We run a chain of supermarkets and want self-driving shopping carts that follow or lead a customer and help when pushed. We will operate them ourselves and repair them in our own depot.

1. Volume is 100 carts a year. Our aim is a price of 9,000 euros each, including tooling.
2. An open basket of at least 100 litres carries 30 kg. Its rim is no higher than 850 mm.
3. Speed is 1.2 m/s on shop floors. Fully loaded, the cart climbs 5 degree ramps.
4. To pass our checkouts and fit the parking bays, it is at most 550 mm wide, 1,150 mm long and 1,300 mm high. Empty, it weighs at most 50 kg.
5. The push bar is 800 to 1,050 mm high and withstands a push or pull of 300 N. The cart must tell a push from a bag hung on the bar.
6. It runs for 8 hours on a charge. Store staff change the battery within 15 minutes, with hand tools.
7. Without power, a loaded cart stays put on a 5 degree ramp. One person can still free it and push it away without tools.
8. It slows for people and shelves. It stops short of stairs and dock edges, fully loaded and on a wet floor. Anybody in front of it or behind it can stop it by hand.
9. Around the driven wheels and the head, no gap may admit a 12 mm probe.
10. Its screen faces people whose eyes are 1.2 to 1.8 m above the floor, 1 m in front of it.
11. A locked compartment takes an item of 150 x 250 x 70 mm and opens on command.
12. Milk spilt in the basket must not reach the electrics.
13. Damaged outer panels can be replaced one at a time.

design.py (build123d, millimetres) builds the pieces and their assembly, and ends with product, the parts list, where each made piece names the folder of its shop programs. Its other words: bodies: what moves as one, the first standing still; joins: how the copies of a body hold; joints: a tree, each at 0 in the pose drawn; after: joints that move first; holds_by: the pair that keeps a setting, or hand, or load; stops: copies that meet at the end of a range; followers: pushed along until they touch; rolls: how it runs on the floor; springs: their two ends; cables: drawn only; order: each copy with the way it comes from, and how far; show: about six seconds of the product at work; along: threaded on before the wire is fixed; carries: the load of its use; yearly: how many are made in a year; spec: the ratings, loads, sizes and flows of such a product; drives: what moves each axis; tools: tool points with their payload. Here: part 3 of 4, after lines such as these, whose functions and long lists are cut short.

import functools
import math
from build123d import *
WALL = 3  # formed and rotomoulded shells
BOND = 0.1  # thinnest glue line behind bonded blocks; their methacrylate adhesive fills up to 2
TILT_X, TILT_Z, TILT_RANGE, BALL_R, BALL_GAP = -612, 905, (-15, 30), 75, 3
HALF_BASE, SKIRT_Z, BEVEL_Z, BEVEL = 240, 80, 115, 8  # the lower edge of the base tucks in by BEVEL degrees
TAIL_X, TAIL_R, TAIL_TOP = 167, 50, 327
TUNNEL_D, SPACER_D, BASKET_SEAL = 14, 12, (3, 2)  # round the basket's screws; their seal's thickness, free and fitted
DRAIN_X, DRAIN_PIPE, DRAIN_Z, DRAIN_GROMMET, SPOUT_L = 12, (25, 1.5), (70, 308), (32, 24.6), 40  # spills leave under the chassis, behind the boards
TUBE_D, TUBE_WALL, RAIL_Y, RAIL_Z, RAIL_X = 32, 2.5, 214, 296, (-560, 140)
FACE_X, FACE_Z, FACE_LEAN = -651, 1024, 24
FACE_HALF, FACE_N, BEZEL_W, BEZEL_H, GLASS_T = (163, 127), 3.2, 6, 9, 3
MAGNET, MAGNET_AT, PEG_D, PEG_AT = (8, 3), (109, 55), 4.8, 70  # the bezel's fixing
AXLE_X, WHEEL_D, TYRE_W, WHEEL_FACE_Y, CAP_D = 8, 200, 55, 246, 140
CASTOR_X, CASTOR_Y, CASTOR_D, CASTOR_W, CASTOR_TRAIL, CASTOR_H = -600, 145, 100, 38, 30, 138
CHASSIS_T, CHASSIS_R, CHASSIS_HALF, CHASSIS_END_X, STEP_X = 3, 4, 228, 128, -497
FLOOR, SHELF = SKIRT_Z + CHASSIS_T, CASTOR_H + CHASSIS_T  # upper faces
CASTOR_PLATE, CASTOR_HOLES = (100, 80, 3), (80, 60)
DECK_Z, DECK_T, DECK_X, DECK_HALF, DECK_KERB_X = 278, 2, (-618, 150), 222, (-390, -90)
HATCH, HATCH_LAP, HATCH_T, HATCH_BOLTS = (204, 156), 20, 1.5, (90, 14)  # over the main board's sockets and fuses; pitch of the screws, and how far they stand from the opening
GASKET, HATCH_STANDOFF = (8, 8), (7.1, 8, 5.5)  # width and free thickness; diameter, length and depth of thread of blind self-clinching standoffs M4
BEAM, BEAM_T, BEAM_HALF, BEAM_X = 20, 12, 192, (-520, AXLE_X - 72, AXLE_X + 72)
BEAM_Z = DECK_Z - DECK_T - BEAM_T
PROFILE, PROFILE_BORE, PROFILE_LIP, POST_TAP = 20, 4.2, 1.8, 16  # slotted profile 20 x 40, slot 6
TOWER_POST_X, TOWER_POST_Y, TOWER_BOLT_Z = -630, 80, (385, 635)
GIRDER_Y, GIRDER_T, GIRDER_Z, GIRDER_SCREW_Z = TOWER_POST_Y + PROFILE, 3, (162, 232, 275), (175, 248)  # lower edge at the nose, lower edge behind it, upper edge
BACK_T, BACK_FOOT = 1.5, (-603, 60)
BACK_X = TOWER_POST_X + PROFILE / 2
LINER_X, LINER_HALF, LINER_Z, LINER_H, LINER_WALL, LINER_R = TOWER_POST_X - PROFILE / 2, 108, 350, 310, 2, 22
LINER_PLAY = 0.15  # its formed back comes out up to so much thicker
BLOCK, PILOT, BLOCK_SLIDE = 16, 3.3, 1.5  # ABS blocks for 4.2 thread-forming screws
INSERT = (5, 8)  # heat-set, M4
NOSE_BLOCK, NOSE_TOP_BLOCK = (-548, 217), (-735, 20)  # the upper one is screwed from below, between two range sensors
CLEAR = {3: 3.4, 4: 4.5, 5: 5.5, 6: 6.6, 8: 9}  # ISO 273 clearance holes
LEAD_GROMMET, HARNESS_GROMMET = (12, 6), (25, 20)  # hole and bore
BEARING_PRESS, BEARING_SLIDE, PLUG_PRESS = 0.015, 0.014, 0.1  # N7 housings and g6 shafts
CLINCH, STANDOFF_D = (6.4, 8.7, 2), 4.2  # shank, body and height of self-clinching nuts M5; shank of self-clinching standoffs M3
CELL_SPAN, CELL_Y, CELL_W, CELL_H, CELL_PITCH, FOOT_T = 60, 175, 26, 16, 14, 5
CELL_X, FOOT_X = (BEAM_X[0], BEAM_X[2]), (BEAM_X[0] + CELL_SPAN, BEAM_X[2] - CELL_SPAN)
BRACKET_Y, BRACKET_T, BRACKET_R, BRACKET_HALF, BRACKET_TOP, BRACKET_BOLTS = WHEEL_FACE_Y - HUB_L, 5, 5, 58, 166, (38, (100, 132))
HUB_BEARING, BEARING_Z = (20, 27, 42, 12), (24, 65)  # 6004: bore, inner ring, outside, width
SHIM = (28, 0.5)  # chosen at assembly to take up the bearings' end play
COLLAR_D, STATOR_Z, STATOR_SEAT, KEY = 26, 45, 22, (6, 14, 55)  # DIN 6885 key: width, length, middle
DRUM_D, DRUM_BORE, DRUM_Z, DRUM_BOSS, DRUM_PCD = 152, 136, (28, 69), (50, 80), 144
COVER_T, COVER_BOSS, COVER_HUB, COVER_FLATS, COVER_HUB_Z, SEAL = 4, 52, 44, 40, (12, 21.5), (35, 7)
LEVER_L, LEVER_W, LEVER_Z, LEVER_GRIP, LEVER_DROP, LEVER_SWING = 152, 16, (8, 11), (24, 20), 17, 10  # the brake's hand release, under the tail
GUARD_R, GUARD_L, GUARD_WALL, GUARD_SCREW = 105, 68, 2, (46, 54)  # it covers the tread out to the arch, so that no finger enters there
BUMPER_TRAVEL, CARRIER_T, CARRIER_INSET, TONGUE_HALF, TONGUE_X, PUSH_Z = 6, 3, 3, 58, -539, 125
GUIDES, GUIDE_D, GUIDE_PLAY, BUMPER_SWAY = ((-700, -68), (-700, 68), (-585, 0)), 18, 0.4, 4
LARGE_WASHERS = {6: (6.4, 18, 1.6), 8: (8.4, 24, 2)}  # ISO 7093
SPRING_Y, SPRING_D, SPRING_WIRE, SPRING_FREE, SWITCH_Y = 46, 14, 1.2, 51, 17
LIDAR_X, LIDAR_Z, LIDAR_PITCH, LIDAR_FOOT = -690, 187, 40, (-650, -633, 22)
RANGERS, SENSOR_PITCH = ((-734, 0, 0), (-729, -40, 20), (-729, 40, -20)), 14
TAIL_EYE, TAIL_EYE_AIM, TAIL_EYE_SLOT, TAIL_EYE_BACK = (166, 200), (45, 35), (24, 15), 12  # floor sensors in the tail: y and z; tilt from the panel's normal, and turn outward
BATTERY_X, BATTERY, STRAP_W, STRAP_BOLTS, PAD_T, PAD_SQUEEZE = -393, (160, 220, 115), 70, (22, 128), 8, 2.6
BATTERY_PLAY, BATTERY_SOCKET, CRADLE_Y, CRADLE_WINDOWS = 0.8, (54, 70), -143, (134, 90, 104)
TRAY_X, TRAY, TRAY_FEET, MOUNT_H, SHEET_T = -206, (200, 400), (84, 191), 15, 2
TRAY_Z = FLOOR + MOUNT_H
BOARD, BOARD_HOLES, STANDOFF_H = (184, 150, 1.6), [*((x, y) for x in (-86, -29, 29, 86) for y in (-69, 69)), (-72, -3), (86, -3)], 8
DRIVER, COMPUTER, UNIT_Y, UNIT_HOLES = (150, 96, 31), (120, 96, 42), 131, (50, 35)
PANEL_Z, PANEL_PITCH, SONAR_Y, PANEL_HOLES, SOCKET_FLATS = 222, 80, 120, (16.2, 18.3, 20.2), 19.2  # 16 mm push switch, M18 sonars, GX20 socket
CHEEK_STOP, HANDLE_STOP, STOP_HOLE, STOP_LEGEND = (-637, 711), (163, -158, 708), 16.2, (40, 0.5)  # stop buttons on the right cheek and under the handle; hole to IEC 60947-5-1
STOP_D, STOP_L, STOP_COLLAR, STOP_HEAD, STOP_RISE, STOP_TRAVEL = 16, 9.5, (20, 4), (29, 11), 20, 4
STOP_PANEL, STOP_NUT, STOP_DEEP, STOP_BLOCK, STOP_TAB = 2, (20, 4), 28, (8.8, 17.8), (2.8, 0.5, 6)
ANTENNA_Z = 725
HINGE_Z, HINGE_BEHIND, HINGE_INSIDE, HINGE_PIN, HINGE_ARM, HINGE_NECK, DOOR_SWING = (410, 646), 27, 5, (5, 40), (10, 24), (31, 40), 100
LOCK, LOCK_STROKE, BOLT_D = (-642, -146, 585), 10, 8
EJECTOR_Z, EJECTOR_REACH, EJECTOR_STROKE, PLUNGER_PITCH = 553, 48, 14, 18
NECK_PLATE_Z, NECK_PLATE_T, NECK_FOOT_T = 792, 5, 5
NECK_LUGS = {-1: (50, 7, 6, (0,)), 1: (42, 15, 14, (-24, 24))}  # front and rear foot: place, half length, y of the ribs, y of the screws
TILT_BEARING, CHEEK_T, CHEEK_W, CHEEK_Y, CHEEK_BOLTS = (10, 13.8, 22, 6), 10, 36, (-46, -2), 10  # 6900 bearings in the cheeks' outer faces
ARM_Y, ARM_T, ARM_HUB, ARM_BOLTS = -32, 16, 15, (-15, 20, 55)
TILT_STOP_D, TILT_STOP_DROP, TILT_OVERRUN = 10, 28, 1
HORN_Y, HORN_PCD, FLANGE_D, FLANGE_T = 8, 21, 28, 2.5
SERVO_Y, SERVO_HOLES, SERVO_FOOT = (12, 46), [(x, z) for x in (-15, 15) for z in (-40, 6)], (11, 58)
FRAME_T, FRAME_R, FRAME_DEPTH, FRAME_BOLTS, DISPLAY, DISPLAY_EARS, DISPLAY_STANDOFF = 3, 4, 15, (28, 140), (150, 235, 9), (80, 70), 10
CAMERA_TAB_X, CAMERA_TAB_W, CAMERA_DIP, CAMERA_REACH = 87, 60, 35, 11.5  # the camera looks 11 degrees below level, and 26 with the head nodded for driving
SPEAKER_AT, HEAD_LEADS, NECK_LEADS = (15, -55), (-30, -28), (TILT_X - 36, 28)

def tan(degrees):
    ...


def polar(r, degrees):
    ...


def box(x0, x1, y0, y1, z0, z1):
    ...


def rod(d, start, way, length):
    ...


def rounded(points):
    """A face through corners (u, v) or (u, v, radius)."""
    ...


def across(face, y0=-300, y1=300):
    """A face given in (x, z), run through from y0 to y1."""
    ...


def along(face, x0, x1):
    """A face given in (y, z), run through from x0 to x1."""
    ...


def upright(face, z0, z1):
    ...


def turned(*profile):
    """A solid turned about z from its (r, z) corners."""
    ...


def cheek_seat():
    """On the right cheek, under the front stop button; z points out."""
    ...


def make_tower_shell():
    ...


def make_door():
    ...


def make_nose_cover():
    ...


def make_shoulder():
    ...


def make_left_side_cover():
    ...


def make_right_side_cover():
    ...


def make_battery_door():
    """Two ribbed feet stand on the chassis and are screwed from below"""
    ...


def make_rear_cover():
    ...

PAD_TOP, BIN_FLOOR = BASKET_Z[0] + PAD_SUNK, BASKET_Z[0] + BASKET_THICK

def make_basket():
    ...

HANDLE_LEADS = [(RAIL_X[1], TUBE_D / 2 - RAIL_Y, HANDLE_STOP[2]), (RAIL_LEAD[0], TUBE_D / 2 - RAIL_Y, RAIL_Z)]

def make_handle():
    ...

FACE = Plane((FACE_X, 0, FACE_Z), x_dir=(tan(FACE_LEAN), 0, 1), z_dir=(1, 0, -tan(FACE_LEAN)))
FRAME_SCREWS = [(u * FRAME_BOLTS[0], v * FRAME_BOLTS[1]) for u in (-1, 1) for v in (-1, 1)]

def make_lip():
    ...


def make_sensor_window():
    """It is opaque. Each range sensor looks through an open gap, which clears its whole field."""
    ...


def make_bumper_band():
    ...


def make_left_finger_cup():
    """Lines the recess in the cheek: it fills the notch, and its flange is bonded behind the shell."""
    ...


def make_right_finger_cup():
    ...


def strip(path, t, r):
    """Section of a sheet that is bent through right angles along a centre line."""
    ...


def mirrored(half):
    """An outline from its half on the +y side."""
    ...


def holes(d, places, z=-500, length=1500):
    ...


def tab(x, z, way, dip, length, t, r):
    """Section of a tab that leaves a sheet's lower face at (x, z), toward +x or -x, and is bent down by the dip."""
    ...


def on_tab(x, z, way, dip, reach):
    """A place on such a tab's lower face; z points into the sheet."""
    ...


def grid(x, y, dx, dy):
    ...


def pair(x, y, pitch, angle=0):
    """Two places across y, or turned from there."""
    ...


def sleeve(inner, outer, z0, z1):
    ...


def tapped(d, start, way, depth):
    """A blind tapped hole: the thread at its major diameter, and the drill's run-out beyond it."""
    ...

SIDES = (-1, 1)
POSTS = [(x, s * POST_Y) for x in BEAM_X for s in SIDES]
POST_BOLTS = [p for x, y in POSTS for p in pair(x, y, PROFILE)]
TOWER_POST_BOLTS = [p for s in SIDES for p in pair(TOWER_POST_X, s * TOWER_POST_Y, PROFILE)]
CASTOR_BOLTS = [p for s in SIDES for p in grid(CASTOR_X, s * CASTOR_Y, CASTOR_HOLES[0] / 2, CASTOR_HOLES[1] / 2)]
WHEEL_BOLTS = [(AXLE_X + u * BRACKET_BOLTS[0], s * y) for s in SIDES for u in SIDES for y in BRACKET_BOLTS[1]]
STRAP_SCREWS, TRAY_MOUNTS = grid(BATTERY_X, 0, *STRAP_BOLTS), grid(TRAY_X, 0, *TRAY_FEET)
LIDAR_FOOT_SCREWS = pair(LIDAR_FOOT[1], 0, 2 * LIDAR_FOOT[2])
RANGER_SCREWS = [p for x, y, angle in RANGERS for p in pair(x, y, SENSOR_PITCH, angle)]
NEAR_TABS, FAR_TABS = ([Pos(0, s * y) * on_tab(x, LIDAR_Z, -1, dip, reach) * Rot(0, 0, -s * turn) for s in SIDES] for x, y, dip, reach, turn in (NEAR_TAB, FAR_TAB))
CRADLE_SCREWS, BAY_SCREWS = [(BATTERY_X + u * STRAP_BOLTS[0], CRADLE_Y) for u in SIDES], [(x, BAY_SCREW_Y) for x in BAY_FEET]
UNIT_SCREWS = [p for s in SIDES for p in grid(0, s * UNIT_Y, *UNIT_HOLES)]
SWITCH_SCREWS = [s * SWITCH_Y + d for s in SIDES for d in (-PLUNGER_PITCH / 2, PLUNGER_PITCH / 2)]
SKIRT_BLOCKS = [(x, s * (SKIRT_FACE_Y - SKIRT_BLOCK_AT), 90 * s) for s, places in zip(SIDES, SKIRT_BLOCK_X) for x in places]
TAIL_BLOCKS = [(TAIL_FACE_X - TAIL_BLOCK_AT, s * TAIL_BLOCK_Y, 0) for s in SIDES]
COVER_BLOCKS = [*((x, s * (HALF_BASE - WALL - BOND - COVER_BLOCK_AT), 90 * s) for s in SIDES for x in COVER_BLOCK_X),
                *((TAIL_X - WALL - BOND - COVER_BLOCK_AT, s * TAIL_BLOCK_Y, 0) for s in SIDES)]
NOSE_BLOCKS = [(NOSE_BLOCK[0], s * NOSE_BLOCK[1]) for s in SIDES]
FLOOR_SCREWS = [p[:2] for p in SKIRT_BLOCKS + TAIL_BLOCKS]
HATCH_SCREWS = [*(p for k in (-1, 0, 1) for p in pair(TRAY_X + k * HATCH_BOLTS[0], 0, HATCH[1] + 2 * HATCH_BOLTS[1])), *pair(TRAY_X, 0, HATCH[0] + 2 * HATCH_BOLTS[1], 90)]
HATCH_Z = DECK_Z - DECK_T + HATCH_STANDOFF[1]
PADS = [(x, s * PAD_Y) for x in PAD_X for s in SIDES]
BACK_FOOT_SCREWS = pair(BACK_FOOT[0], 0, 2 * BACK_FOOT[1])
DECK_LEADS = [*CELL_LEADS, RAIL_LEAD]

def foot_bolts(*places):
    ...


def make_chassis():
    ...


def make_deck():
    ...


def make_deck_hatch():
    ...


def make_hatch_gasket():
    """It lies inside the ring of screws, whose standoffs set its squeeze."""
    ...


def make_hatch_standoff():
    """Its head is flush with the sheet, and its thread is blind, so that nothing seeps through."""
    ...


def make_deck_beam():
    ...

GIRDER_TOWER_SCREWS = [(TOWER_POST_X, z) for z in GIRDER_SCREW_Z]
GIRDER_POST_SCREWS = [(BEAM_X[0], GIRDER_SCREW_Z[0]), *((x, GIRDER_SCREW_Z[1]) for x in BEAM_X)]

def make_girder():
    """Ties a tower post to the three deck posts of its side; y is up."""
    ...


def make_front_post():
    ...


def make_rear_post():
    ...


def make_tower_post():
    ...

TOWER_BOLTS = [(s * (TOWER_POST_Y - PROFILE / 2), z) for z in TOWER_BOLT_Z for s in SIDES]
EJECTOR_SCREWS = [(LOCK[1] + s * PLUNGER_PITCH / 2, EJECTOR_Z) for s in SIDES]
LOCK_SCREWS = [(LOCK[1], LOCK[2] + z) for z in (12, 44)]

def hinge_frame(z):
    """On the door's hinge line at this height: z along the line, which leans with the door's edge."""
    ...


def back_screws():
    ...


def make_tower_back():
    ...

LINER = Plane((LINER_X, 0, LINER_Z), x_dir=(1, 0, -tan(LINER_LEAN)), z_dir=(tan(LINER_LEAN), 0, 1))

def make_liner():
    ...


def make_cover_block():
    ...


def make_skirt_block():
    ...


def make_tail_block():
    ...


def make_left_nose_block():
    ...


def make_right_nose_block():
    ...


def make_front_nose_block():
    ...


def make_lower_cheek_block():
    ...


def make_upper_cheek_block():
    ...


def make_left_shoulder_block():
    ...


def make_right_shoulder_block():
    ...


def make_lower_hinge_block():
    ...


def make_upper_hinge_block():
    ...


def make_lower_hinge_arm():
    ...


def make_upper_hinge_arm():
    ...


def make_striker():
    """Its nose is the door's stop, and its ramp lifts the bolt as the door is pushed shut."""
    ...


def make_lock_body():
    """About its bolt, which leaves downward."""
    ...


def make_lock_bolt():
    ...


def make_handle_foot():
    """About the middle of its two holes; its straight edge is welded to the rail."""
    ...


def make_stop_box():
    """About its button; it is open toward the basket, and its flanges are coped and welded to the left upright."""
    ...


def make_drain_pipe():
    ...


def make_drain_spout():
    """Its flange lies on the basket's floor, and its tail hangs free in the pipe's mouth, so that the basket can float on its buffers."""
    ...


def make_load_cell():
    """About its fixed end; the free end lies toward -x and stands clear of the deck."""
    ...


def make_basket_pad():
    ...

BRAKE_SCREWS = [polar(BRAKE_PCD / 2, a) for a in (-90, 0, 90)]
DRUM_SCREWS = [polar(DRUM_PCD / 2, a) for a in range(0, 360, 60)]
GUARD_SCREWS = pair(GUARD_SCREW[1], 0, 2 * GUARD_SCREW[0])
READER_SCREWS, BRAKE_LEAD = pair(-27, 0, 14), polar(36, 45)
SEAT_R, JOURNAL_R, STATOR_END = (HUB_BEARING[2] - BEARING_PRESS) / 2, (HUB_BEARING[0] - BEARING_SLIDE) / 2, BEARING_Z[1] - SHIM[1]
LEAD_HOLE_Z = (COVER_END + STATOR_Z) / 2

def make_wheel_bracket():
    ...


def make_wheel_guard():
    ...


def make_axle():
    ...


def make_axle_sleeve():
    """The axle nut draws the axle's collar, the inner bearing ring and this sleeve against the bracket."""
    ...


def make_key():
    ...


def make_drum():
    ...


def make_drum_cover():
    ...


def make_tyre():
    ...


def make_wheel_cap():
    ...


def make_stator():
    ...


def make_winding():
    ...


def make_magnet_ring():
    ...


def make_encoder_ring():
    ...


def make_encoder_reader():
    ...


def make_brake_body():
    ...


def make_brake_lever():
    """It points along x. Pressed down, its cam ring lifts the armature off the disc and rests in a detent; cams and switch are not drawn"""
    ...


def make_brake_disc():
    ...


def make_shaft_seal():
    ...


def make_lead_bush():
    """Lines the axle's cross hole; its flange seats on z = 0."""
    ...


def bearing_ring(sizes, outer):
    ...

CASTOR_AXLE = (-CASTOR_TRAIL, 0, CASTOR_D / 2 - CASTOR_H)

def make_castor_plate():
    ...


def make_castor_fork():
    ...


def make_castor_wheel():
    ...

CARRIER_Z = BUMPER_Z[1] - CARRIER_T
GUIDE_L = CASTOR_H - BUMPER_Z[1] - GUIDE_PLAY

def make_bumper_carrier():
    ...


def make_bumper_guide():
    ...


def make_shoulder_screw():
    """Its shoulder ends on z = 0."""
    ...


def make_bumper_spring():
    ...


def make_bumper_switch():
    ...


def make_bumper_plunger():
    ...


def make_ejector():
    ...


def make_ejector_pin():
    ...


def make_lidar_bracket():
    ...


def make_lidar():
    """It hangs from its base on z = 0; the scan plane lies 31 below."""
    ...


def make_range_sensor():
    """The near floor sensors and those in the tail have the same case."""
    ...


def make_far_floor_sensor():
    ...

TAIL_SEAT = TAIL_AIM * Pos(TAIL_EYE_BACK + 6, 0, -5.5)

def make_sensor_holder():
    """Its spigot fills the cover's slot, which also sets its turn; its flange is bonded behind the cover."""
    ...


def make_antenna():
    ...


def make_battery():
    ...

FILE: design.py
def make_battery_cradle():
    """The battery and its strap slide in along it from the right, until the strap meets the heads of its two screws."""
    t, x = SHEET_T, BATTERY[0] / 2 + BATTERY_PLAY + SHEET_T / 2
    with BuildPart() as cradle:
        add(across(strip([(-x, 26), (-x, t / 2), (x, t / 2), (x, 26)], t, t), CRADLE_Y - 10, STRAP_BOLTS[1] + 10))
        with BuildSketch(), Locations(*pair(0, 0, CRADLE_WINDOWS[2])):
            RectangleRounded(*CRADLE_WINDOWS[:2], 10)
        extrude(amount=t, mode=Mode.SUBTRACT)
        add(holes(CLEAR[5], [(u - BATTERY_X, v) for u, v in STRAP_SCREWS + CRADLE_SCREWS]), mode=Mode.SUBTRACT)
    return cradle.part


def make_battery_strap():
    t, y, top = SHEET_T, BATTERY[1] / 2 + BATTERY_PLAY + SHEET_T / 2, BATTERY[2] + PAD_T - PAD_SQUEEZE + SHEET_T / 2
    half = [(STRAP_BOLTS[1] + 10, t / 2), (y, t / 2), (y, top)]
    with BuildPart() as strap:
        add(along(strip([*half, *((-u, v) for u, v in half[::-1])], t, t), -STRAP_W / 2, STRAP_W / 2))
        add(holes(CLINCH[0], grid(0, 0, *STRAP_BOLTS)), mode=Mode.SUBTRACT)
    return strap.part


def make_battery_pad():
    with BuildPart() as pad:
        Box(STRAP_W - 4, BATTERY[1] - 30, PAD_T, align=(Align.CENTER, Align.CENTER, Align.MIN))
    return pad.part


def make_board_tray():
    t, x = SHEET_T, TRAY[0] / 2 - SHEET_T / 2
    with BuildPart() as tray:
        add(across(strip([(-x, -11), (-x, t / 2), (x, t / 2), (x, -11)], t, t), -TRAY[1] / 2, TRAY[1] / 2))
        with BuildSketch():  # air rises through these to the board and the two units
            RectangleRounded(110, 104, 10)
            with GridLocations(0, 2 * UNIT_Y, 1, 2):
                RectangleRounded(80, 80, 10)
        extrude(amount=t, mode=Mode.SUBTRACT)
        add(holes(CLEAR[4], grid(0, 0, *TRAY_FEET) + UNIT_SCREWS) + holes(STANDOFF_D, BOARD_HOLES), mode=Mode.SUBTRACT)
    return tray.part


def make_tray_mount():
    with BuildPart() as mount:
        add(rod(15, (0, 0, 0), (0, 0, 1), MOUNT_H))
        add([*holes(4, [(0, 0)], 0, 6.5), *holes(4, [(0, 0)], MOUNT_H - 6.5, 6.5)], mode=Mode.SUBTRACT)
    return mount.part


def make_main_board():
    with BuildPart() as board:
        Box(*BOARD, align=(Align.CENTER, Align.CENTER, Align.MIN))
        add(holes(3.2, BOARD_HOLES), mode=Mode.SUBTRACT)
    return board.part


def cased_unit(length, width, height):
    """A finned aluminium case with a row of keyed sockets at each end."""
    with BuildPart() as unit:
        Box(length, width, height, align=(Align.CENTER, Align.CENTER, Align.MIN))
        with Locations((0, 0, height)), GridLocations(0, 9, 1, 9):
            Box(length, 5, 12, mode=Mode.SUBTRACT)
        with Locations((0, 0, 16)), GridLocations(length, 28, 2, 3):
            Box(12, 20, 9, mode=Mode.SUBTRACT)
        add(holes(4, grid(0, 0, *UNIT_HOLES), 0, 8), mode=Mode.SUBTRACT)
    return unit.part


def make_motor_driver():
    return cased_unit(*DRIVER)


def make_computer():
    return cased_unit(*COMPUTER)


def panel_body(d, collar_d, collar_h, depth, bore):
    """A round panel part: its collar seats on z = 0, and its thread passes through the panel."""
    with BuildPart() as body:
        add(turned((0, -depth), (d / 2, -depth), (d / 2, 0), (collar_d / 2, 0), (collar_d / 2, collar_h, 1), (bore / 2, collar_h), (bore / 2, -4), (0, -4)))
    return body.part


def make_stop_body():
    with BuildPart() as body:
        add(turned((0, -STOP_L), (STOP_D / 2, -STOP_L), (STOP_D / 2, 0), (STOP_COLLAR[0] / 2, 0), (STOP_COLLAR[0] / 2, STOP_COLLAR[1], 1.2), (0, STOP_COLLAR[1])))
        add(rod(0.82 * STOP_D + 0.3, (0, 0, 0), (0, 0, 1), STOP_COLLAR[1]), mode=Mode.SUBTRACT)
    return body.part


def make_stop_head():
    (d, h), stem, foot = STOP_HEAD, 0.41 * STOP_D, STOP_COLLAR[1] - 0.8
    with BuildPart() as head:
        add(turned((0, foot), (stem, foot), (stem, STOP_RISE - h), (d / 2, STOP_RISE - h, 1), (d / 2, STOP_RISE, h - 2), (0, STOP_RISE)))
        with BuildSketch(Plane.XY.offset(STOP_RISE)):  # arrows that show the way to turn
            for angle in (0, 120, 240):
                SlotArc(CenterArc((0, 0), 0.19 * d, angle, 60), 0.035 * d)
                with Locations(Location(polar(0.19 * d, angle), angle + 30)):
                    RegularPolygon(0.07 * d, 3)
        extrude(amount=-0.7, mode=Mode.SUBTRACT)
    return head.part


def make_stop_nut():
    d, h = STOP_NUT
    with BuildPart() as part:
        add(sleeve(STOP_D, d, -STOP_PANEL - h, -STOP_PANEL))
        add(holes(0.1 * d, [polar(d / 2, angle) for angle in range(0, 360, 30)]), mode=Mode.SUBTRACT)
    return part.part


def make_stop_contacts():
    (width, length), neck = STOP_BLOCK, STOP_L + 6
    with BuildPart() as contacts:
        with BuildSketch(Plane.XY.offset(-STOP_L)):
            RectangleRounded(STOP_COLLAR[0], STOP_COLLAR[0], 2)
        extrude(amount=STOP_L - neck)
        with Locations((0, 0, -(neck + STOP_DEEP) / 2)), GridLocations(width, 0, 2, 1):
            Box(width - 0.3, length, STOP_DEEP - neck)
        with Locations((0, 0, -STOP_DEEP - STOP_TAB[2] / 2)), GridLocations(width, length - 1.6 * STOP_TAB[0], 2, 2):
            Box(*STOP_TAB)
    return contacts.part


def make_sonar():
    with BuildPart() as sonar:
        add(turned((0, -22), (9, -22), (9, 0), (11, 0), (11, 2.5, 1), (7, 2.5), (7, 2), (0, 2)))
    return sonar.part


def make_power_switch():
    return panel_body(16, 19, 2.5, 26, 12.2)


def make_power_button():
    with BuildPart() as button:
        add(turned((0, -1), (6.05, -1), (6.05, 3, 0.8), (0, 3)))
    return button.part


def make_charge_socket():
    with BuildPart() as socket:
        add(panel_body(20, 24, 6, 16, 16))
        add(holes(2.5, [polar(4.5, a) for a in (0, 120, 240)], -4, 8))
        add([box(-10, 10, s * (SOCKET_FLATS / 2 - 0.1), s * 11, -16, 0) for s in SIDES], mode=Mode.SUBTRACT)
    return socket.part


# Neck and head
CHEEK_H = TILT_Z - NECK_PLATE_Z
CHEEK_SCREWS = [(TILT_X + u * CHEEK_BOLTS, y) for y in (CHEEK_Y[0] + CHEEK_T / 2, CHEEK_Y[1] - CHEEK_T / 2) for u in SIDES]
SERVO_FOOT_SCREWS = [(TILT_X + u * SERVO_FOOT[0], SERVO_FOOT[1]) for u in SIDES]
NECK_SCREWS = [(TILT_X + way * reach, y) for way, (reach, _, _, screws) in NECK_LUGS.items() for y in screws]
HORN_SCREWS = [polar(HORN_PCD / 2, a) for a in range(45, 360, 90)]
ARM_PIVOT = FACE.to_local_coords(Vector(TILT_X, 0, TILT_Z))
ARM_FACE, ARM_MIDDLE = FRAME_DEPTH + FRAME_T, (ARM_Y + ARM_T / 2) * FACE.y_dir.Y
SHAFT_END, CLIP_Y, SHAFT_FLAT = CHEEK_Y[0] - 4, CHEEK_Y[0] - 1.05, 4.3
SHAFT_OUTSIDE = [(4.4, SHAFT_END), (4.99, SHAFT_END + 0.6), (4.99, CLIP_Y), (4, CLIP_Y), (4, CHEEK_Y[0]), (4.99, CHEEK_Y[0]), (4.99, CHEEK_Y[1]), (6.5, CHEEK_Y[1]),
                 (6.5, HORN_Y - FLANGE_T), (FLANGE_D / 2, HORN_Y - FLANGE_T), (FLANGE_D / 2, HORN_Y)]
DISPLAY_SCREWS = grid(0, 0, *DISPLAY_EARS)
DISPLAY_SEAT, CAMERA = ARM_FACE - DISPLAY_STANDOFF, on_tab(CAMERA_TAB_X, FRAME_DEPTH, 1, CAMERA_DIP, CAMERA_REACH)
CAMERA_SCREWS, SPEAKER_SCREWS = pair(0, 0, 44), pair(*SPEAKER_AT, 40)


def make_neck_plate():
    with BuildPart() as plate:
        add(upright(mirrored([(TILT_X + 60, 30, 6), (TILT_X + 22, 68, 10), (TOWER_POST_X + 12, 102, 6), (TOWER_POST_X - 12, 102, 6), (TILT_X - 60, 42, 10)]), -NECK_PLATE_T, 0))
        add(holes(CLEAR[5], TOWER_POST_BOLTS + CHEEK_SCREWS) + holes(4, SERVO_FOOT_SCREWS + NECK_SCREWS), mode=Mode.SUBTRACT)
        add(holes(HARNESS_GROMMET[0], [NECK_LEADS]), mode=Mode.SUBTRACT)
    return plate.part


def cheek_outline():
    r = CHEEK_W / 2
    return Face(Wire([Edge.make_three_point_arc((r, 0), (0, r), (-r, 0)), *Wire.make_polygon([(-r, 0), (-r, -CHEEK_H), (r, -CHEEK_H), (r, 0)], False).edges()]))


def make_neck_cheek():
    """About the tilt axis, y up; the bearing goes into the face on z = 0."""
    r, w = (TILT_BEARING[2] - BEARING_PRESS) / 2, TILT_BEARING[3]
    with BuildPart() as cheek:
        add(upright(cheek_outline(), -CHEEK_T, 0))
        add(turned((0, 0), (r + 0.4, 0), (r, -0.4), (r, -w), (r - 2, -w), (r - 2, -CHEEK_T), (0, -CHEEK_T)), mode=Mode.SUBTRACT)
        add([tapped(5, (u * CHEEK_BOLTS, -CHEEK_H, -CHEEK_T / 2), (0, 1, 0), 13) for u in SIDES], mode=Mode.SUBTRACT)
        add(holes(CLEAR[5], [(0, -TILT_STOP_DROP)]), mode=Mode.SUBTRACT)
    return cheek.part


def make_tilt_stop():
    """A spacer between the cheeks, which the horns of the head arm meet."""
    with BuildPart() as stop:
        add(sleeve(5, TILT_STOP_D, 0, CHEEK_Y[1] - CHEEK_Y[0] - 2 * CHEEK_T))
    return stop.part


def make_tilt_shaft():
    """Its z is the robot's y; its flange is the coupling on the servo's horn."""
    with BuildPart() as shaft:
        add(turned((0, SHAFT_END + 2), (2 * tan(30), SHAFT_END), *SHAFT_OUTSIDE, (0, HORN_Y)))  # with a centre hole
        add(box(SHAFT_FLAT, 9, -9, 9, ARM_Y + ARM_T / 2 - 5, ARM_Y + ARM_T / 2 + 5), mode=Mode.SUBTRACT)
        add(holes(CLEAR[3], HORN_SCREWS), mode=Mode.SUBTRACT)
    return shaft.part


def arm_outline():
    """About the tilt axis: x into the head, y up the face."""
    x, y = ARM_FACE - ARM_PIVOT.Z, -ARM_PIVOT.X
    low, high, r = y + ARM_BOLTS[0] - 8, y + ARM_BOLTS[-1] + 8, ARM_HUB

    def horn(side, out, thick):
        angle = FACE_LEAN - 90 + TILT_RANGE[side > 0] + side * TILT_OVERRUN
        return tuple(Vector(polar(out, angle)) + Vector(polar(TILT_STOP_D / 2 + thick, angle + 90 * side)))[:2]

    tip, root = TILT_STOP_DROP + 5, TILT_STOP_DROP - 8.5
    fork = [(*horn(-1, tip, 8), 3), (*horn(-1, tip, 0), 2), (*horn(-1, root, 0), 6.5), (*horn(1, root, 0), 6.5), (*horn(1, tip, 0), 2), (*horn(1, tip, 8), 3)]
    return rounded([(x, low, 2), (x + 14, low, 10), (-r, 10, 10), (-r, -10, 10), *fork, (8, 14, 30), (x + 26, y + 20, 30), (x + 19, high, 6), (x, high, 2)])


def make_head_arm():
    with BuildPart() as arm:
        add(upright(arm_outline(), -ARM_T / 2, ARM_T / 2))
        add(holes(TILT_BEARING[0], [(0, 0)]), mode=Mode.SUBTRACT)
        add([tapped(5, (ARM_FACE - ARM_PIVOT.Z, v - ARM_PIVOT.X, 0), (1, 0, 0), 11) for v in ARM_BOLTS], mode=Mode.SUBTRACT)
        add(rod(5, (0, 0, 0), (-1, 0, 0), ARM_HUB), mode=Mode.SUBTRACT)  # set screw on the shaft's flat
    return arm.part


def make_servo_case():
    """About the tilt axis, in the robot's directions."""
    with BuildPart() as case:
        add(across(rounded([(-20, -48, 3), (20, -48, 3), (20, 13, 3), (-20, 13, 3)]), *SERVO_Y))
        add([rod(10.1, (0, SERVO_Y[0], 0), (0, 1, 0), 8), *(rod(3, (x, SERVO_Y[1], z), (0, -1, 0), 8) for x, z in SERVO_HOLES)], mode=Mode.SUBTRACT)
    return case.part


def make_servo_horn():
    with BuildPart() as horn:
        add([rod(FLANGE_D, (0, 0, HORN_Y), (0, 0, 1), SERVO_Y[0] - HORN_Y - 0.2), rod(10, (0, 0, HORN_Y), (0, 0, 1), SERVO_Y[0] - HORN_Y + 7.8)])
        add(holes(3, HORN_SCREWS), mode=Mode.SUBTRACT)
    return horn.part


def make_servo_bracket():
    t, y = SHEET_T, SERVO_Y[1] + SHEET_T / 2
    with BuildPart() as bracket:
        add(along(strip([(SERVO_FOOT[1] + 7, t / 2 - CHEEK_H), (y, t / 2 - CHEEK_H), (y, 13)], t, t), -21, 21))
        add([rod(CLEAR[3], (x, SERVO_Y[1], z), (0, 1, 0), t) for x, z in SERVO_HOLES], mode=Mode.SUBTRACT)
        add(holes(CLEAR[4], [(x - TILT_X, y) for x, y in SERVO_FOOT_SCREWS]), mode=Mode.SUBTRACT)
    return bracket.part

def make_head_frame():
    """In the face's frame: a tray for the display, with a brim on each side that lies on the shell, a tab for the camera, and a scoop that clears the neck."""
    t, wall, brim, end, half_tab = FRAME_T, DISPLAY[1] / 2 + 5, FRAME_BOLTS[1] + 9, DISPLAY_EARS[0] + 7, CAMERA_TAB_W / 2
    half = [(brim, -t / 2), (wall, -t / 2), (wall, FRAME_DEPTH + t / 2)]
    outline = [(CAMERA_TAB_X - 6, half_tab + 4), (end, half_tab + 4), (end, 80, 6), (42, 106, 10), (42, brim + 1), (-42, brim + 1), (-42, 106, 10), (-end, 80, 6), (-end, 60, 6), (-50, 44, 12)]
    with BuildPart() as frame:
        add(along(strip([*half, *((-u, v) for u, v in half[::-1])], t, FRAME_R), -100, 100))
        add(upright(mirrored(outline), -10, 30), mode=Mode.INTERSECT)
        add(across(tab(CAMERA_TAB_X, FRAME_DEPTH, 1, CAMERA_DIP, CAMERA_REACH + 7, t, FRAME_R), -half_tab, half_tab))
        add([CAMERA * hole for hole in holes(CLEAR[3], CAMERA_SCREWS, -1, t + 2)], mode=Mode.SUBTRACT)
        add(holes(CLEAR[4], FRAME_SCREWS) + holes(STANDOFF_D, DISPLAY_SCREWS) + holes(CLEAR[3], SPEAKER_SCREWS), mode=Mode.SUBTRACT)
        add(holes(CLEAR[5], [(v, ARM_MIDDLE) for v in ARM_BOLTS]) + holes(HARNESS_GROMMET[0], [HEAD_LEADS]), mode=Mode.SUBTRACT)
    return frame.part


def make_display():
    front = -BEZEL_H + GLASS_T + 1
    with BuildPart() as display:
        add(box(-DISPLAY[0] / 2, DISPLAY[0] / 2, -DISPLAY[1] / 2, DISPLAY[1] / 2, front, front + DISPLAY[2]))
        add([box(u - math.copysign(12, u), u + math.copysign(5, u), v - 6, v + 6, DISPLAY_SEAT - 4.5, DISPLAY_SEAT) for u, v in DISPLAY_SCREWS])
        add(holes(CLEAR[3], DISPLAY_SCREWS), mode=Mode.SUBTRACT)
    return display.part


def make_camera():
    with BuildPart() as camera:
        add(box(-7, 7, -40, 40, -11.5, 0))
        add([*holes(7, [(0, y) for y in (-32, 0, 32)], -12, 1.5), *holes(3, CAMERA_SCREWS, -7, 7)], mode=Mode.SUBTRACT)
    return camera.part


def make_speaker():
    with BuildPart() as speaker:
        add(box(-22, 22, -27, 27, 0, 18))
        add([turned((0, 14), (6, 13), (18, 18), (0, 18)), *holes(3, pair(0, 0, 40), 0, 7)], mode=Mode.SUBTRACT)
    return speaker.part


# Standard parts
HEADS = {"cap": {3: (5.5, 3), 4: (7, 4), 5: (8.5, 5), 6: (10, 6)}, "button": {3: (5.7, 1.65), 4: (7.6, 2.2), 5: (9.5, 2.75), 6: (10.5, 3.3), 8: (14, 4.4)}}
NUTS = {6: (10, 7), 8: (13, 9.2), 16: (24, 19.6)}


def hexagon(flats):
    return rounded([polar(flats / math.sqrt(3), a) for a in range(0, 360, 60)])


@functools.cache
def screw(kind, d, length):
    across_head, h = HEADS[kind][d]
    r = across_head / 2
    head = [(r, h - 0.1 * d), (r - 0.1 * d, h)] if kind == "cap" else [(r, 0.15 * h), (0.8 * r, 0.6 * h), (0.42 * r, h)]
    with BuildPart() as part:
        add(turned((0, -length), (0.39 * d, -length), (d / 2, 0.12 * d - length), (d / 2, 0), (r, 0), *head, (0, h)))
        extrude(Plane.XY.offset(h) * hexagon(0.8 * d if kind == "cap" else 0.6 * d), -0.55 * h, mode=Mode.SUBTRACT)
    return part.part


@functools.cache
def tapping_screw(length):
    with BuildPart() as part:
        add(turned((0, -length), (0.4, -length), (2.1, 3.4 - length), (2.1, 0), (4, 0), (4, 2), (2.6, 3.5), (0, 3.5)))
        add([box(-2, 2, -0.5, 0.5, 1.5, 4), box(-0.5, 0.5, -2, 2, 1.5, 4)], mode=Mode.SUBTRACT)
    return part.part


@functools.cache
def nut(d, flats=None, height=None):
    with BuildPart() as part:
        extrude(hexagon(flats or NUTS[d][0]), height or NUTS[d][1])
        add(holes(d, [(0, 0)]), mode=Mode.SUBTRACT)
    return part.part


@functools.cache
def clinch_nut():
    shank, body, h = CLINCH
    with BuildPart() as part:
        add(turned((2.5, -0.9), (shank / 2, -0.9), (shank / 2, 0), (body / 2, 0), (body / 2, h), (2.5, h)))
    return part.part


@functools.cache
def ring(inner, outer, height):
    with BuildPart() as part:
        add(sleeve(inner, outer, 0, height))
    return part.part


@functools.cache
def grommet(size, panel):
    """The panel's upper face lies on z = 0."""
    r, bore = size[0] / 2, size[1] / 2
    with BuildPart() as part:
        add(turned((bore, 2, 0.4), (r + 2, 2, 0.8), (r + 2, 0), (r, 0), (r, -panel), (r + 1.2, -panel), (r - 0.3, -panel - 2), (bore, -panel - 2, 0.4)))
    return part.part


def make_handle_plug():
    """Its head seats on z = 0. Its three ribs are 1 mm over the bore when free, and are drawn as fitted"""
    bore = TUBE_D - 2 * TUBE_WALL
    with BuildPart() as plug:
        add(turned((0, 0), (TUBE_D / 2, 0), (TUBE_D / 2, 3, 1), (0, 3)))
        add([sleeve(bore - 5, bore - 2, -9, 0), *(sleeve(bore - 3, bore + PLUG_PRESS, z - 1, z) for z in (-2, -4.5, -7))])
    return plug.part


def make_slot_nut():
    """The profile's face lies on z = 0, and its slot runs along x. The sprung ball presses on the slot's floor, and is drawn as fitted"""
    half = [(2.9, -0.3), (2.9, -PROFILE_LIP), (5, -PROFILE_LIP), (5, -3.4), (3.3, -5.3)]
    with BuildPart() as part:
        add(along(rounded([*half, *((-y, z) for y, z in half[::-1])]), -5, 8))
        with Locations((5.5, 0, -4.52)):
            Sphere(1.5)
        add(holes(5, [(0, 0)]), mode=Mode.SUBTRACT)
    return part.part


def make_magnet():
    with BuildPart() as part:
        add(rod(MAGNET[0], (0, 0, 0), (0, 0, 1), MAGNET[1]))
    return part.part


def make_insert():
    with BuildPart() as part:
        add(sleeve(4, INSERT[0], -INSERT[1], 0))
    return part.part


def make_set_screw():
    with BuildPart() as part:
        add(turned((0, -8), (1.9, -8), (2.5, -7.4), (2.5, 0), (0, 0)))
        extrude(hexagon(2.5), -3, mode=Mode.SUBTRACT)
    return part.part


def make_hinge_pin():
    r, length = HINGE_PIN[0] / 2, HINGE_PIN[1]
    with BuildPart() as pin:
        add(turned((0, 0), (r - 0.5, 0), (r, 0.5), (r, length - 0.5), (r - 0.5, length), (0, length)))
    return pin.part


def make_shaft_clip():
    with BuildPart() as clip:
        add(sleeve(8, 16, 0, 1))
        add(box(0, 9, -3.3, 3.3, 0, 1), mode=Mode.SUBTRACT)
    return clip.part


# Places
UP, DOWN, FRONT, REAR, LEFT, RIGHT = (0, 0, 1), (0, 0, -1), (-1, 0, 0), (1, 0, 0), (0, -1, 0), (0, 1, 0)


def seats(places, z, way=UP):
    return [Plane((x, y, z), x_dir=REAR, z_dir=way).location for x, y in places]


def wall_seats(places, x, way=REAR):
    return [Plane((x, y, z), x_dir=UP, z_dir=way).location for y, z in places]


def flank_seats(places, y, outward):
    """On both sides of the robot, facing out (1) or in (-1)."""
    return [Plane((x, s * y, z), x_dir=UP, z_dir=(0, s * outward, 0)).location for s in SIDES for x, z in places]


def block_seats(places, z):
    return [Location((x, y, z), angle) for x, y, angle in places]


def on_tilt(y, way=RIGHT, x_dir=FACE.z_dir):
    return Plane((TILT_X, y, TILT_Z), x_dir=x_dir, z_dir=way).location


HERE, HEAD = Location(), FACE.location
HUBS = [Plane((AXLE_X, s * BRACKET_Y, WHEEL_D / 2), x_dir=UP, z_dir=(0, s, 0)).location for s in SIDES]
CASTORS = seats(pair(CASTOR_X, 0, 2 * CASTOR_Y), CASTOR_H)
CHEEKS = [on_tilt(CHEEK_Y[0], LEFT, REAR), on_tilt(CHEEK_Y[1], RIGHT, FRONT)]
ARM, SHAFT, SERVO = on_tilt(ARM_Y + ARM_T / 2, LEFT), on_tilt(0, x_dir=-FACE.z_dir), Pos(TILT_X, 0, TILT_Z)
PANEL, SONARS = (wall_seats([(s * y, PANEL_Z) for s in SIDES], TAIL_X) for y in (PANEL_PITCH, SONAR_Y))
STOP_SEATS = [cheek_seat().location, wall_seats([HANDLE_STOP[1:]], HANDLE_STOP[0])[0]]
STOPS = [seat * Pos(0, 0, STOP_LEGEND[1]) for seat in STOP_SEATS]
STOP_NUTS = [seat * Pos(0, 0, STOP_PANEL - t) for seat, t in zip(STOP_SEATS, (WALL + 0.45, SHEET_T))]
TAIL_EYES = [wall_seats([(s * TAIL_EYE[0], TAIL_EYE[1])], TAIL_X)[0] * Rot(0, 0, s * TAIL_EYE_AIM[1]) for s in SIDES]
FLOOR_SENSORS = [place * Rot(180, 0, 0) for place in NEAR_TABS] + [eye * TAIL_SEAT for eye in TAIL_EYES]
FAR_SENSORS = [place * Rot(180, 0, 0) for place in FAR_TABS]
SPACER_L = BIN_FLOOR + BASKET_SEAL[1] - PAD_TOP
BEHIND_PANEL = Pos(0, 0, -WALL) * Rot(180, 0, 0)
SWITCHES = wall_seats([(s * SWITCH_Y, PUSH_Z) for s in SIDES], STEP_X, FRONT)
SPRINGS = [(s * SPRING_Y, PUSH_Z) for s in SIDES]
TRAY_TOP, BOARD_Z, RAIL_FOOT_Z = TRAY_Z + SHEET_T, TRAY_Z + STANDOFF_H, DECK_Z + CELL_H
ON_TRAY = Pos(TRAY_X, 0, 0)
HANDLE_FEET = [(x, s * CELL_Y, 90 - 90 * s) for x in FOOT_X for s in SIDES]
CELLS = [(x, s * CELL_Y, 90 - 90 * way) for x, way in zip(CELL_X, SIDES) for s in SIDES]
WINDOW_DEPTH = 0.5 - BEZEL_H
GIRDER_SLOTS = flank_seats(GIRDER_TOWER_SCREWS, GIRDER_Y, 1) + flank_seats(GIRDER_POST_SCREWS, GIRDER_Y + GIRDER_T, -1)
BACK_SLOTS, LINER_SLOTS = wall_seats(TOWER_BOLTS, BACK_X), wall_seats(TOWER_BOLTS, LINER_X, FRONT)
TOWER_WASHERS = [p * Pos(0, 0, t) for slots, t in ((BACK_SLOTS, BACK_T), (LINER_SLOTS, LINER_WALL + LINER_PLAY)) for p in slots]
EJECTOR = wall_seats([(LOCK[1], EJECTOR_Z)], BACK_X, FRONT)[0]

if __name__ == "__main__":
    assembly = Compound(children=[
        HERE * make_chassis(),  # Chassis-1
        *[p * clinch_nut() for p in seats(CRADLE_SCREWS, SKIRT_Z, DOWN) + seats(LIDAR_FOOT_SCREWS, CASTOR_H, DOWN) + seats(BACK_FOOT_SCREWS, DECK_Z - DECK_T, DOWN) + seats(STRAP_SCREWS, FLOOR + 2 * SHEET_T)],  # Clinch nut
        *[p * make_front_post() for p in seats(POSTS[:2], SHELF)],  # Front post
        *[p * make_rear_post() for p in seats(POSTS[2:], FLOOR)],  # Rear post
        *[p * make_tower_post() for p in seats(pair(TOWER_POST_X, 0, 2 * TOWER_POST_Y), SHELF)],  # Tower post
        *[p * screw("button", 5, 16) for p in seats(POST_BOLTS[:4] + TOWER_POST_BOLTS, CASTOR_H, DOWN) + seats(POST_BOLTS[4:], SKIRT_Z, DOWN)],  # Post screw
        *[p * make_castor_plate() for p in CASTORS],  # Castor plate
        *[p * make_castor_fork() for p in CASTORS],  # Castor fork
        *[p * Location(CASTOR_AXLE, (90, 0, 0)) * make_castor_wheel() for p in CASTORS],  # Castor wheel
        *[p * screw("button", 8, 16) for p in seats(CASTOR_BOLTS, CASTOR_H - CASTOR_PLATE[2], DOWN)],  # Castor bolt
        *[p * nut(8) for p in seats(CASTOR_BOLTS, SHELF)],  # Castor nut
        *[hub * make_wheel_bracket() for hub in HUBS],  # Wheel bracket
        *[p * screw("button", 8, 20) for p in seats(WHEEL_BOLTS, SKIRT_Z - BRACKET_T, DOWN)],  # Bracket bolt
        *[p * nut(8) for p in seats(WHEEL_BOLTS, FLOOR)],  # Bracket nut
        *[hub * make_wheel_guard() for hub in HUBS],  # Wheel guard
        *[hub * p * screw("button", 4, 6) for hub in HUBS for p in seats(GUARD_SCREWS, GUARD_WALL)],  # Guard screw
        *[hub * make_axle() for hub in HUBS],  # Axle
        *[hub * make_axle_sleeve() for hub in HUBS],  # Axle sleeve
        *[hub * Pos(0, 0, -BRACKET_T - 3) * ring(17, 30, 3) for hub in HUBS],  # Axle washer
        *[hub * Pos(0, 0, -BRACKET_T - 3 - NUTS[16][1]) * nut(16) for hub in HUBS],  # Axle nut
        *[hub * Location((s * COLLAR_D / 2, 0, LEAD_HOLE_Z), (0, 90 * s, 0)) * make_lead_bush() for hub in HUBS for s in SIDES],  # Lead bush
        *[hub * Pos(0, 0, STATOR_END) * ring(HUB_BEARING[0], *SHIM) for hub in HUBS],  # Bearing shim
        *[hub * make_key() for hub in HUBS],  # Stator key
        *[hub * make_stator() for hub in HUBS],  # Stator
        *[hub * make_winding() for hub in HUBS],  # Winding
        *[hub * make_magnet_ring() for hub in HUBS],  # Magnet ring
        *[hub * make_encoder_reader() for hub in HUBS],  # Encoder reader
        *[hub * p * screw("button", 3, 8) for hub in HUBS for p in seats(READER_SCREWS, STATOR_Z - 3, DOWN)],  # Reader screw
        *[hub * make_encoder_ring() for hub in HUBS],  # Encoder ring
        *[hub * Pos(0, 0, z) * bearing_ring(HUB_BEARING, False) for hub in HUBS for z in BEARING_Z],  # Hub bearing inner ring
        *[hub * Pos(0, 0, z) * bearing_ring(HUB_BEARING, True) for hub in HUBS for z in BEARING_Z],  # Hub bearing outer ring
        *[hub * Pos(0, 0, COVER_HUB_Z[0] + 2) * make_shaft_seal() for hub in HUBS],  # Shaft seal
        *[hub * make_drum() for hub in HUBS],  # Drum
        *[hub * make_drum_cover() for hub in HUBS],  # Drum cover
        *[hub * p * screw("button", 4, 12) for hub in HUBS for p in seats(DRUM_SCREWS, DRUM_Z[0] - COVER_T, DOWN)],  # Drum screw
        *[hub * make_brake_body() for hub in HUBS],  # Brake body
        *[hub * make_brake_disc() for hub in HUBS],  # Brake disc
        *[hub * Rot(0, 0, s * (90 + LEVER_DROP)) * make_brake_lever() for hub, s in zip(HUBS, SIDES)],  # Brake lever
        *[hub * p * screw("button", 5, 12) for hub in HUBS for p in seats(BRAKE_SCREWS, -BRACKET_T, DOWN)],  # Brake screw
        *[hub * make_tyre() for hub in HUBS],  # Tyre
        *[hub * make_wheel_cap() for hub in HUBS],  # Wheel cap
        Pos(BATTERY_X, 0, FLOOR) * make_battery_cradle(),  # Battery cradle-1
        Pos(BATTERY_X, 0, FLOOR + SHEET_T) * make_battery(),  # Battery-1
        Pos(BATTERY_X, 0, FLOOR + SHEET_T + BATTERY[2] - PAD_SQUEEZE) * make_battery_pad(),  # Battery pad-1
        Pos(BATTERY_X, 0, FLOOR + SHEET_T) * make_battery_strap(),  # Battery strap-1
        *[p * screw("button", 5, 12) for p in seats(STRAP_SCREWS, SKIRT_Z, DOWN)],  # Strap screw
        *[p * screw("button", 5, 8) for p in seats(CRADLE_SCREWS, FLOOR + SHEET_T)],  # Cradle screw
        *[p * make_tray_mount() for p in seats(TRAY_MOUNTS, FLOOR)],  # Tray mount
        Pos(TRAY_X, 0, TRAY_Z) * make_board_tray(),  # Board tray-1
        *[p * screw("button", 4, 8) for p in seats(TRAY_MOUNTS, SKIRT_Z, DOWN) + seats(TRAY_MOUNTS, TRAY_TOP)],  # Mount screw
        *[ON_TRAY * p * ring(3, STANDOFF_D, STANDOFF_H) for p in seats(BOARD_HOLES, TRAY_Z)],  # Standoff
        Pos(TRAY_X, 0, BOARD_Z) * make_main_board(),  # Main board-1
        *[ON_TRAY * p * screw("button", 3, 6) for p in seats(BOARD_HOLES, BOARD_Z + BOARD[2])],  # Board screw
        Pos(TRAY_X, -UNIT_Y, TRAY_TOP) * make_motor_driver(),  # Motor driver-1
        Pos(TRAY_X, UNIT_Y, TRAY_TOP) * make_computer(),  # Computer-1
        *[ON_TRAY * p * screw("button", 4, 8) for p in seats(UNIT_SCREWS, TRAY_Z, DOWN)],  # Unit screw
        HERE * make_lidar_bracket(),  # Lidar bracket-1
        *[p * screw("button", 5, 8) for p in seats(LIDAR_FOOT_SCREWS, SHELF + SHEET_T) + seats(BACK_FOOT_SCREWS, DECK_Z + BACK_T)],  # Foot screw
        Pos(LIDAR_X, 0, LIDAR_Z) * make_lidar(),  # Lidar-1
        *[p * screw("button", 3, 6) for p in seats(grid(LIDAR_X, 0, LIDAR_PITCH / 2, LIDAR_PITCH / 2), LIDAR_Z + SHEET_T)],  # Lidar screw
        *[p * make_range_sensor() for p in block_seats(RANGERS, SHELF)],  # Range sensor
        *[p * make_range_sensor() for p in FLOOR_SENSORS],  # Floor sensor
        *[p * make_far_floor_sensor() for p in FAR_SENSORS],  # Far floor sensor
        *[p * screw("button", 3, 8) for p in seats(RANGER_SCREWS, CASTOR_H, DOWN) + [place * q for place in FAR_SENSORS + FLOOR_SENSORS for q in seats(pair(0, 0, SENSOR_PITCH), -SHEET_T, DOWN)]],  # Sensor screw
        *[p * make_sensor_holder() for p in TAIL_EYES],  # Sensor holder
        HERE * make_bumper_carrier(),  # Bumper carrier-1
        HERE * make_bumper_band(),  # Bumper band-1
        HERE * make_lip(),  # Lip-1
        HERE * make_sensor_window(),  # Sensor window-1
        *[p * make_bumper_guide() for p in seats(GUIDES, CASTOR_H - GUIDE_L)],  # Bumper guide
        *[p * screw("button", 5, 12) for p in seats(GUIDES, SHELF)],  # Guide screw
        *[p * make_shoulder_screw() for p in seats(GUIDES, CASTOR_H - GUIDE_L, DOWN)],  # Shoulder screw
        *[p * ring(*LARGE_WASHERS[6]) for p in seats(GUIDES, CARRIER_Z, DOWN)],  # Guide washer
        *[p * make_bumper_spring() for p in wall_seats(SPRINGS, TONGUE_X)],  # Bumper spring
        *[p * screw("cap", 6, 12) for p in wall_seats(SPRINGS, STEP_X, FRONT) + wall_seats(SPRINGS, TONGUE_X)],  # Spring seat
        *[p * nut(6) for p in wall_seats(SPRINGS, STEP_X + CHASSIS_T) + wall_seats(SPRINGS, TONGUE_X - CARRIER_T, FRONT)],  # Seat nut
        *[p * make_bumper_switch() for p in SWITCHES],  # Bumper switch
        *[p * make_bumper_plunger() for p in SWITCHES],  # Bumper plunger
        *[p * screw("button", 3, 8) for p in wall_seats([(y, PUSH_Z) for y in SWITCH_SCREWS], STEP_X + CHASSIS_T)],  # Switch screw
        *[p * make_slot_nut() for p in GIRDER_SLOTS + BACK_SLOTS + LINER_SLOTS],  # T-slot nut
        *[Plane.XZ.offset(y).location * make_girder() for y in (GIRDER_Y, -GIRDER_Y - GIRDER_T)],  # Girder
        *[p * Pos(0, 0, GIRDER_T) * screw("button", 5, 8) for p in GIRDER_SLOTS],  # Girder screw
        *[Pos(x, 0, BEAM_Z + BEAM_T / 2) * make_deck_beam() for x in BEAM_X],  # Deck beam
        HERE * make_deck(),  # Deck-1
        *[p * grommet(LEAD_GROMMET, DECK_T) for p in seats(DECK_LEADS, DECK_Z)],  # Deck grommet
        *[p * screw("cap", 5, 25) for p in seats(POST_BOLTS, DECK_Z)],  # Deck screw
        *[p * make_basket_pad() for p in seats(PADS, DECK_Z)],  # Basket pad
        *[p * nut(8) for p in seats(PADS, DECK_Z - DECK_T, DOWN)],  # Pad nut
        *[p * make_hatch_standoff() for p in seats(HATCH_SCREWS, DECK_Z - DECK_T)],  # Hatch standoff
        Pos(TRAY_X, 0, HATCH_Z - GASKET[1]) * make_hatch_gasket(),  # Hatch gasket-1
        Pos(0, 0, HATCH_Z) * make_deck_hatch(),  # Deck hatch-1
        *[p * screw("button", 4, 6) for p in seats(HATCH_SCREWS, HATCH_Z + HATCH_T)],  # Hatch screw
        Pos(DRAIN_X, 0, DECK_Z) * grommet(DRAIN_GROMMET, DECK_T),  # Upper drain grommet-1
        Pos(DRAIN_X, 0, FLOOR) * grommet(DRAIN_GROMMET, CHASSIS_T),  # Lower drain grommet-1
        Pos(DRAIN_X, 0, DRAIN_Z[0]) * make_drain_pipe(),  # Drain pipe-1
        *[p * make_load_cell() for p in block_seats(CELLS, DECK_Z)],  # Load cell
        *[p * screw("cap", 6, 25) for p in seats(foot_bolts(*CELL_X), BEAM_Z, DOWN)],  # Cell screw
        *[p * make_handle_foot() for p in block_seats(HANDLE_FEET, RAIL_FOOT_Z)],  # Handle foot
        HERE * make_handle(),  # Handle-1
        Pos(HANDLE_STOP) * make_stop_box(),  # Stop box-1
        *[p * make_handle_plug() for p in wall_seats([(s * RAIL_Y, RAIL_Z) for s in SIDES], RAIL_X[0], FRONT)],  # Handle plug
        *[Location(p, (-90, 0, 0)) * make_lead_bush() for p in HANDLE_LEADS],  # Handle bush
        *[p * screw("button", 6, 16) for p in seats(foot_bolts(*FOOT_X), RAIL_FOOT_Z + FOOT_T)],  # Handle screw
        HERE * make_basket(),  # Basket-1
        Pos(DRAIN_X, 0, BIN_FLOOR) * make_drain_spout(),  # Drain spout-1
        *[p * ring(8.4, SPACER_D, SPACER_L) for p in seats(PADS, PAD_TOP)],  # Basket spacer
        *[p * ring(SPACER_D, LARGE_WASHERS[8][1], BASKET_SEAL[0]) for p in seats(PADS, PAD_TOP + SPACER_L - BASKET_SEAL[0])],  # Basket seal
        *[p * ring(*LARGE_WASHERS[8]) for p in seats(PADS, PAD_TOP + SPACER_L)],  # Basket washer
        *[p * screw("button", 8, 30) for p in seats(PADS, PAD_TOP + SPACER_L + LARGE_WASHERS[8][2])],  # Basket screw
        HERE * make_nose_cover(),  # Nose cover-1
        HERE * make_left_nose_block(),  # Left nose block-1
        HERE * make_right_nose_block(),  # Right nose block-1
        HERE * make_front_nose_block(),  # Front nose block-1
        *[p * tapping_screw(16) for p in seats(NOSE_BLOCKS, CASTOR_H, DOWN) + seats([NOSE_TOP_BLOCK], LIDAR_Z, DOWN)],  # Nose screw
        HERE * make_left_side_cover(),  # Left side cover-1
        HERE * make_right_side_cover(),  # Right side cover-1
        HERE * make_battery_door(),  # Battery door-1
        *[p * make_insert() for p in seats(BAY_SCREWS, FLOOR, DOWN)],  # Battery door insert
        *[p * screw("button", 4, 10) for p in seats(BAY_SCREWS, SKIRT_Z, DOWN)],  # Battery door screw
        HERE * make_rear_cover(),  # Rear cover-1
        *[p * make_cover_block() for p in block_seats(COVER_BLOCKS, DECK_Z - DECK_T - BLOCK)],  # Cover block
        *[p * make_skirt_block() for p in block_seats(SKIRT_BLOCKS, FLOOR)],  # Skirt block
        *[p * make_tail_block() for p in block_seats(TAIL_BLOCKS, FLOOR)],  # Tail block
        *[p * tapping_screw(16) for p in block_seats(COVER_BLOCKS, DECK_Z)],  # Cover screw
        *[p * tapping_screw(16) for p in seats(FLOOR_SCREWS, SKIRT_Z, DOWN)],  # Skirt screw
        PANEL[0] * make_power_switch(),  # Power switch-1
        PANEL[0] * make_power_button(),  # Power button-1
        PANEL[0] * BEHIND_PANEL * nut(16, 19, 3),  # Power switch nut-1
        PANEL[1] * make_charge_socket(),  # Charge socket-1
        PANEL[1] * BEHIND_PANEL * nut(20, 23, 3),  # Charge socket nut-1
        *[p * make_sonar() for p in SONARS],  # Sonar
        *[p * BEHIND_PANEL * nut(18, 24, 4) for p in SONARS],  # Sonar nut
        HERE * make_tower_back(),  # Tower back-1
        LINER.location * make_liner(),  # Liner-1
        *[p * ring(5.3, 10, 1) for p in TOWER_WASHERS],  # Tower washer
        *[p * Pos(0, 0, 1) * screw("button", 5, 8) for p in TOWER_WASHERS],  # Tower screw
        *[Pos(LINER_X - BOND, s * TOWER_POST_Y, ANTENNA_Z) * make_antenna() for s in SIDES],  # Antenna
        HERE * make_tower_shell(),  # Tower shell-1
        HERE * make_left_finger_cup(),  # Left finger cup-1
        HERE * make_right_finger_cup(),  # Right finger cup-1
        HERE * make_lower_cheek_block(),  # Lower cheek block-1
        HERE * make_upper_cheek_block(),  # Upper cheek block-1
        HERE * make_lower_hinge_block(),  # Lower hinge block-1
        HERE * make_upper_hinge_block(),  # Upper hinge block-1
        *[hinge_frame(z).location * Pos(0, 0, -HINGE_PIN[1] / 2) * make_hinge_pin() for z in HINGE_Z],  # Hinge pin
        HERE * make_door(),  # Door-1
        HERE * make_lower_hinge_arm(),  # Lower hinge arm-1
        HERE * make_upper_hinge_arm(),  # Upper hinge arm-1
        HERE * make_striker(),  # Striker-1
        Pos(LOCK) * make_lock_body(),  # Lock body-1
        Pos(LOCK) * make_lock_bolt(),  # Lock bolt-1
        *[p * screw("button", 4, 8) for p in wall_seats(LOCK_SCREWS, BACK_X + BACK_T)],  # Lock screw
        EJECTOR * make_ejector(),  # Ejector-1
        EJECTOR * make_ejector_pin(),  # Ejector pin-1
        *[p * screw("button", 3, 6) for p in wall_seats(EJECTOR_SCREWS, BACK_X + BACK_T)],  # Ejector screw
        HERE * make_shoulder(),  # Shoulder-1
        HERE * make_left_shoulder_block(),  # Left shoulder block-1
        HERE * make_right_shoulder_block(),  # Right shoulder block-1
        *[p * tapping_screw(16) for p in wall_seats(back_screws(), BACK_X + BACK_T)],  # Shell screw

        Pos(0, 0, NECK_PLATE_Z) * make_neck_plate(),  # Neck plate-1
        *[p * screw("cap", 5, 16) for p in seats(TOWER_POST_BOLTS, NECK_PLATE_Z)],  # Neck plate screw
        Pos(*NECK_LEADS, NECK_PLATE_Z) * grommet(HARNESS_GROMMET, NECK_PLATE_T),  # Neck grommet-1
        *[p * make_neck_cheek() for p in CHEEKS],  # Neck cheek
        Pos(0, 0, -TILT_STOP_DROP) * on_tilt(CHEEK_Y[0] + CHEEK_T) * make_tilt_stop(),  # Tilt stop-1
        *[p * Pos(0, -TILT_STOP_DROP) * screw("button", 5, 20) for p in CHEEKS],  # Stop screw
        *[p * screw("cap", 5, 16) for p in seats(CHEEK_SCREWS, NECK_PLATE_Z - NECK_PLATE_T, DOWN)],  # Cheek screw
        *[p * Pos(0, 0, -TILT_BEARING[3]) * bearing_ring(TILT_BEARING, False) for p in CHEEKS],  # Tilt bearing inner ring
        *[p * Pos(0, 0, -TILT_BEARING[3]) * bearing_ring(TILT_BEARING, True) for p in CHEEKS],  # Tilt bearing outer ring
        SHAFT * make_tilt_shaft(),  # Tilt shaft-1
        on_tilt(CLIP_Y + 0.025) * make_shaft_clip(),  # Shaft clip-1
        ARM * make_head_arm(),  # Head arm-1
        ARM * wall_seats([(0, 0)], -SHAFT_FLAT - 8, FRONT)[0] * make_set_screw(),  # Set screw-1
        SERVO * make_servo_case(),  # Servo case-1
        SHAFT * make_servo_horn(),  # Servo horn-1
        *[SHAFT * p * screw("button", 3, 6) for p in seats(HORN_SCREWS, HORN_Y - FLANGE_T, DOWN)],  # Horn screw
        SERVO * make_servo_bracket(),  # Servo bracket-1
        *[SERVO * Location((x, SERVO_Y[1] + SHEET_T, z), (-90, 0, 0)) * screw("button", 3, 8) for x, z in SERVO_HOLES],  # Servo screw
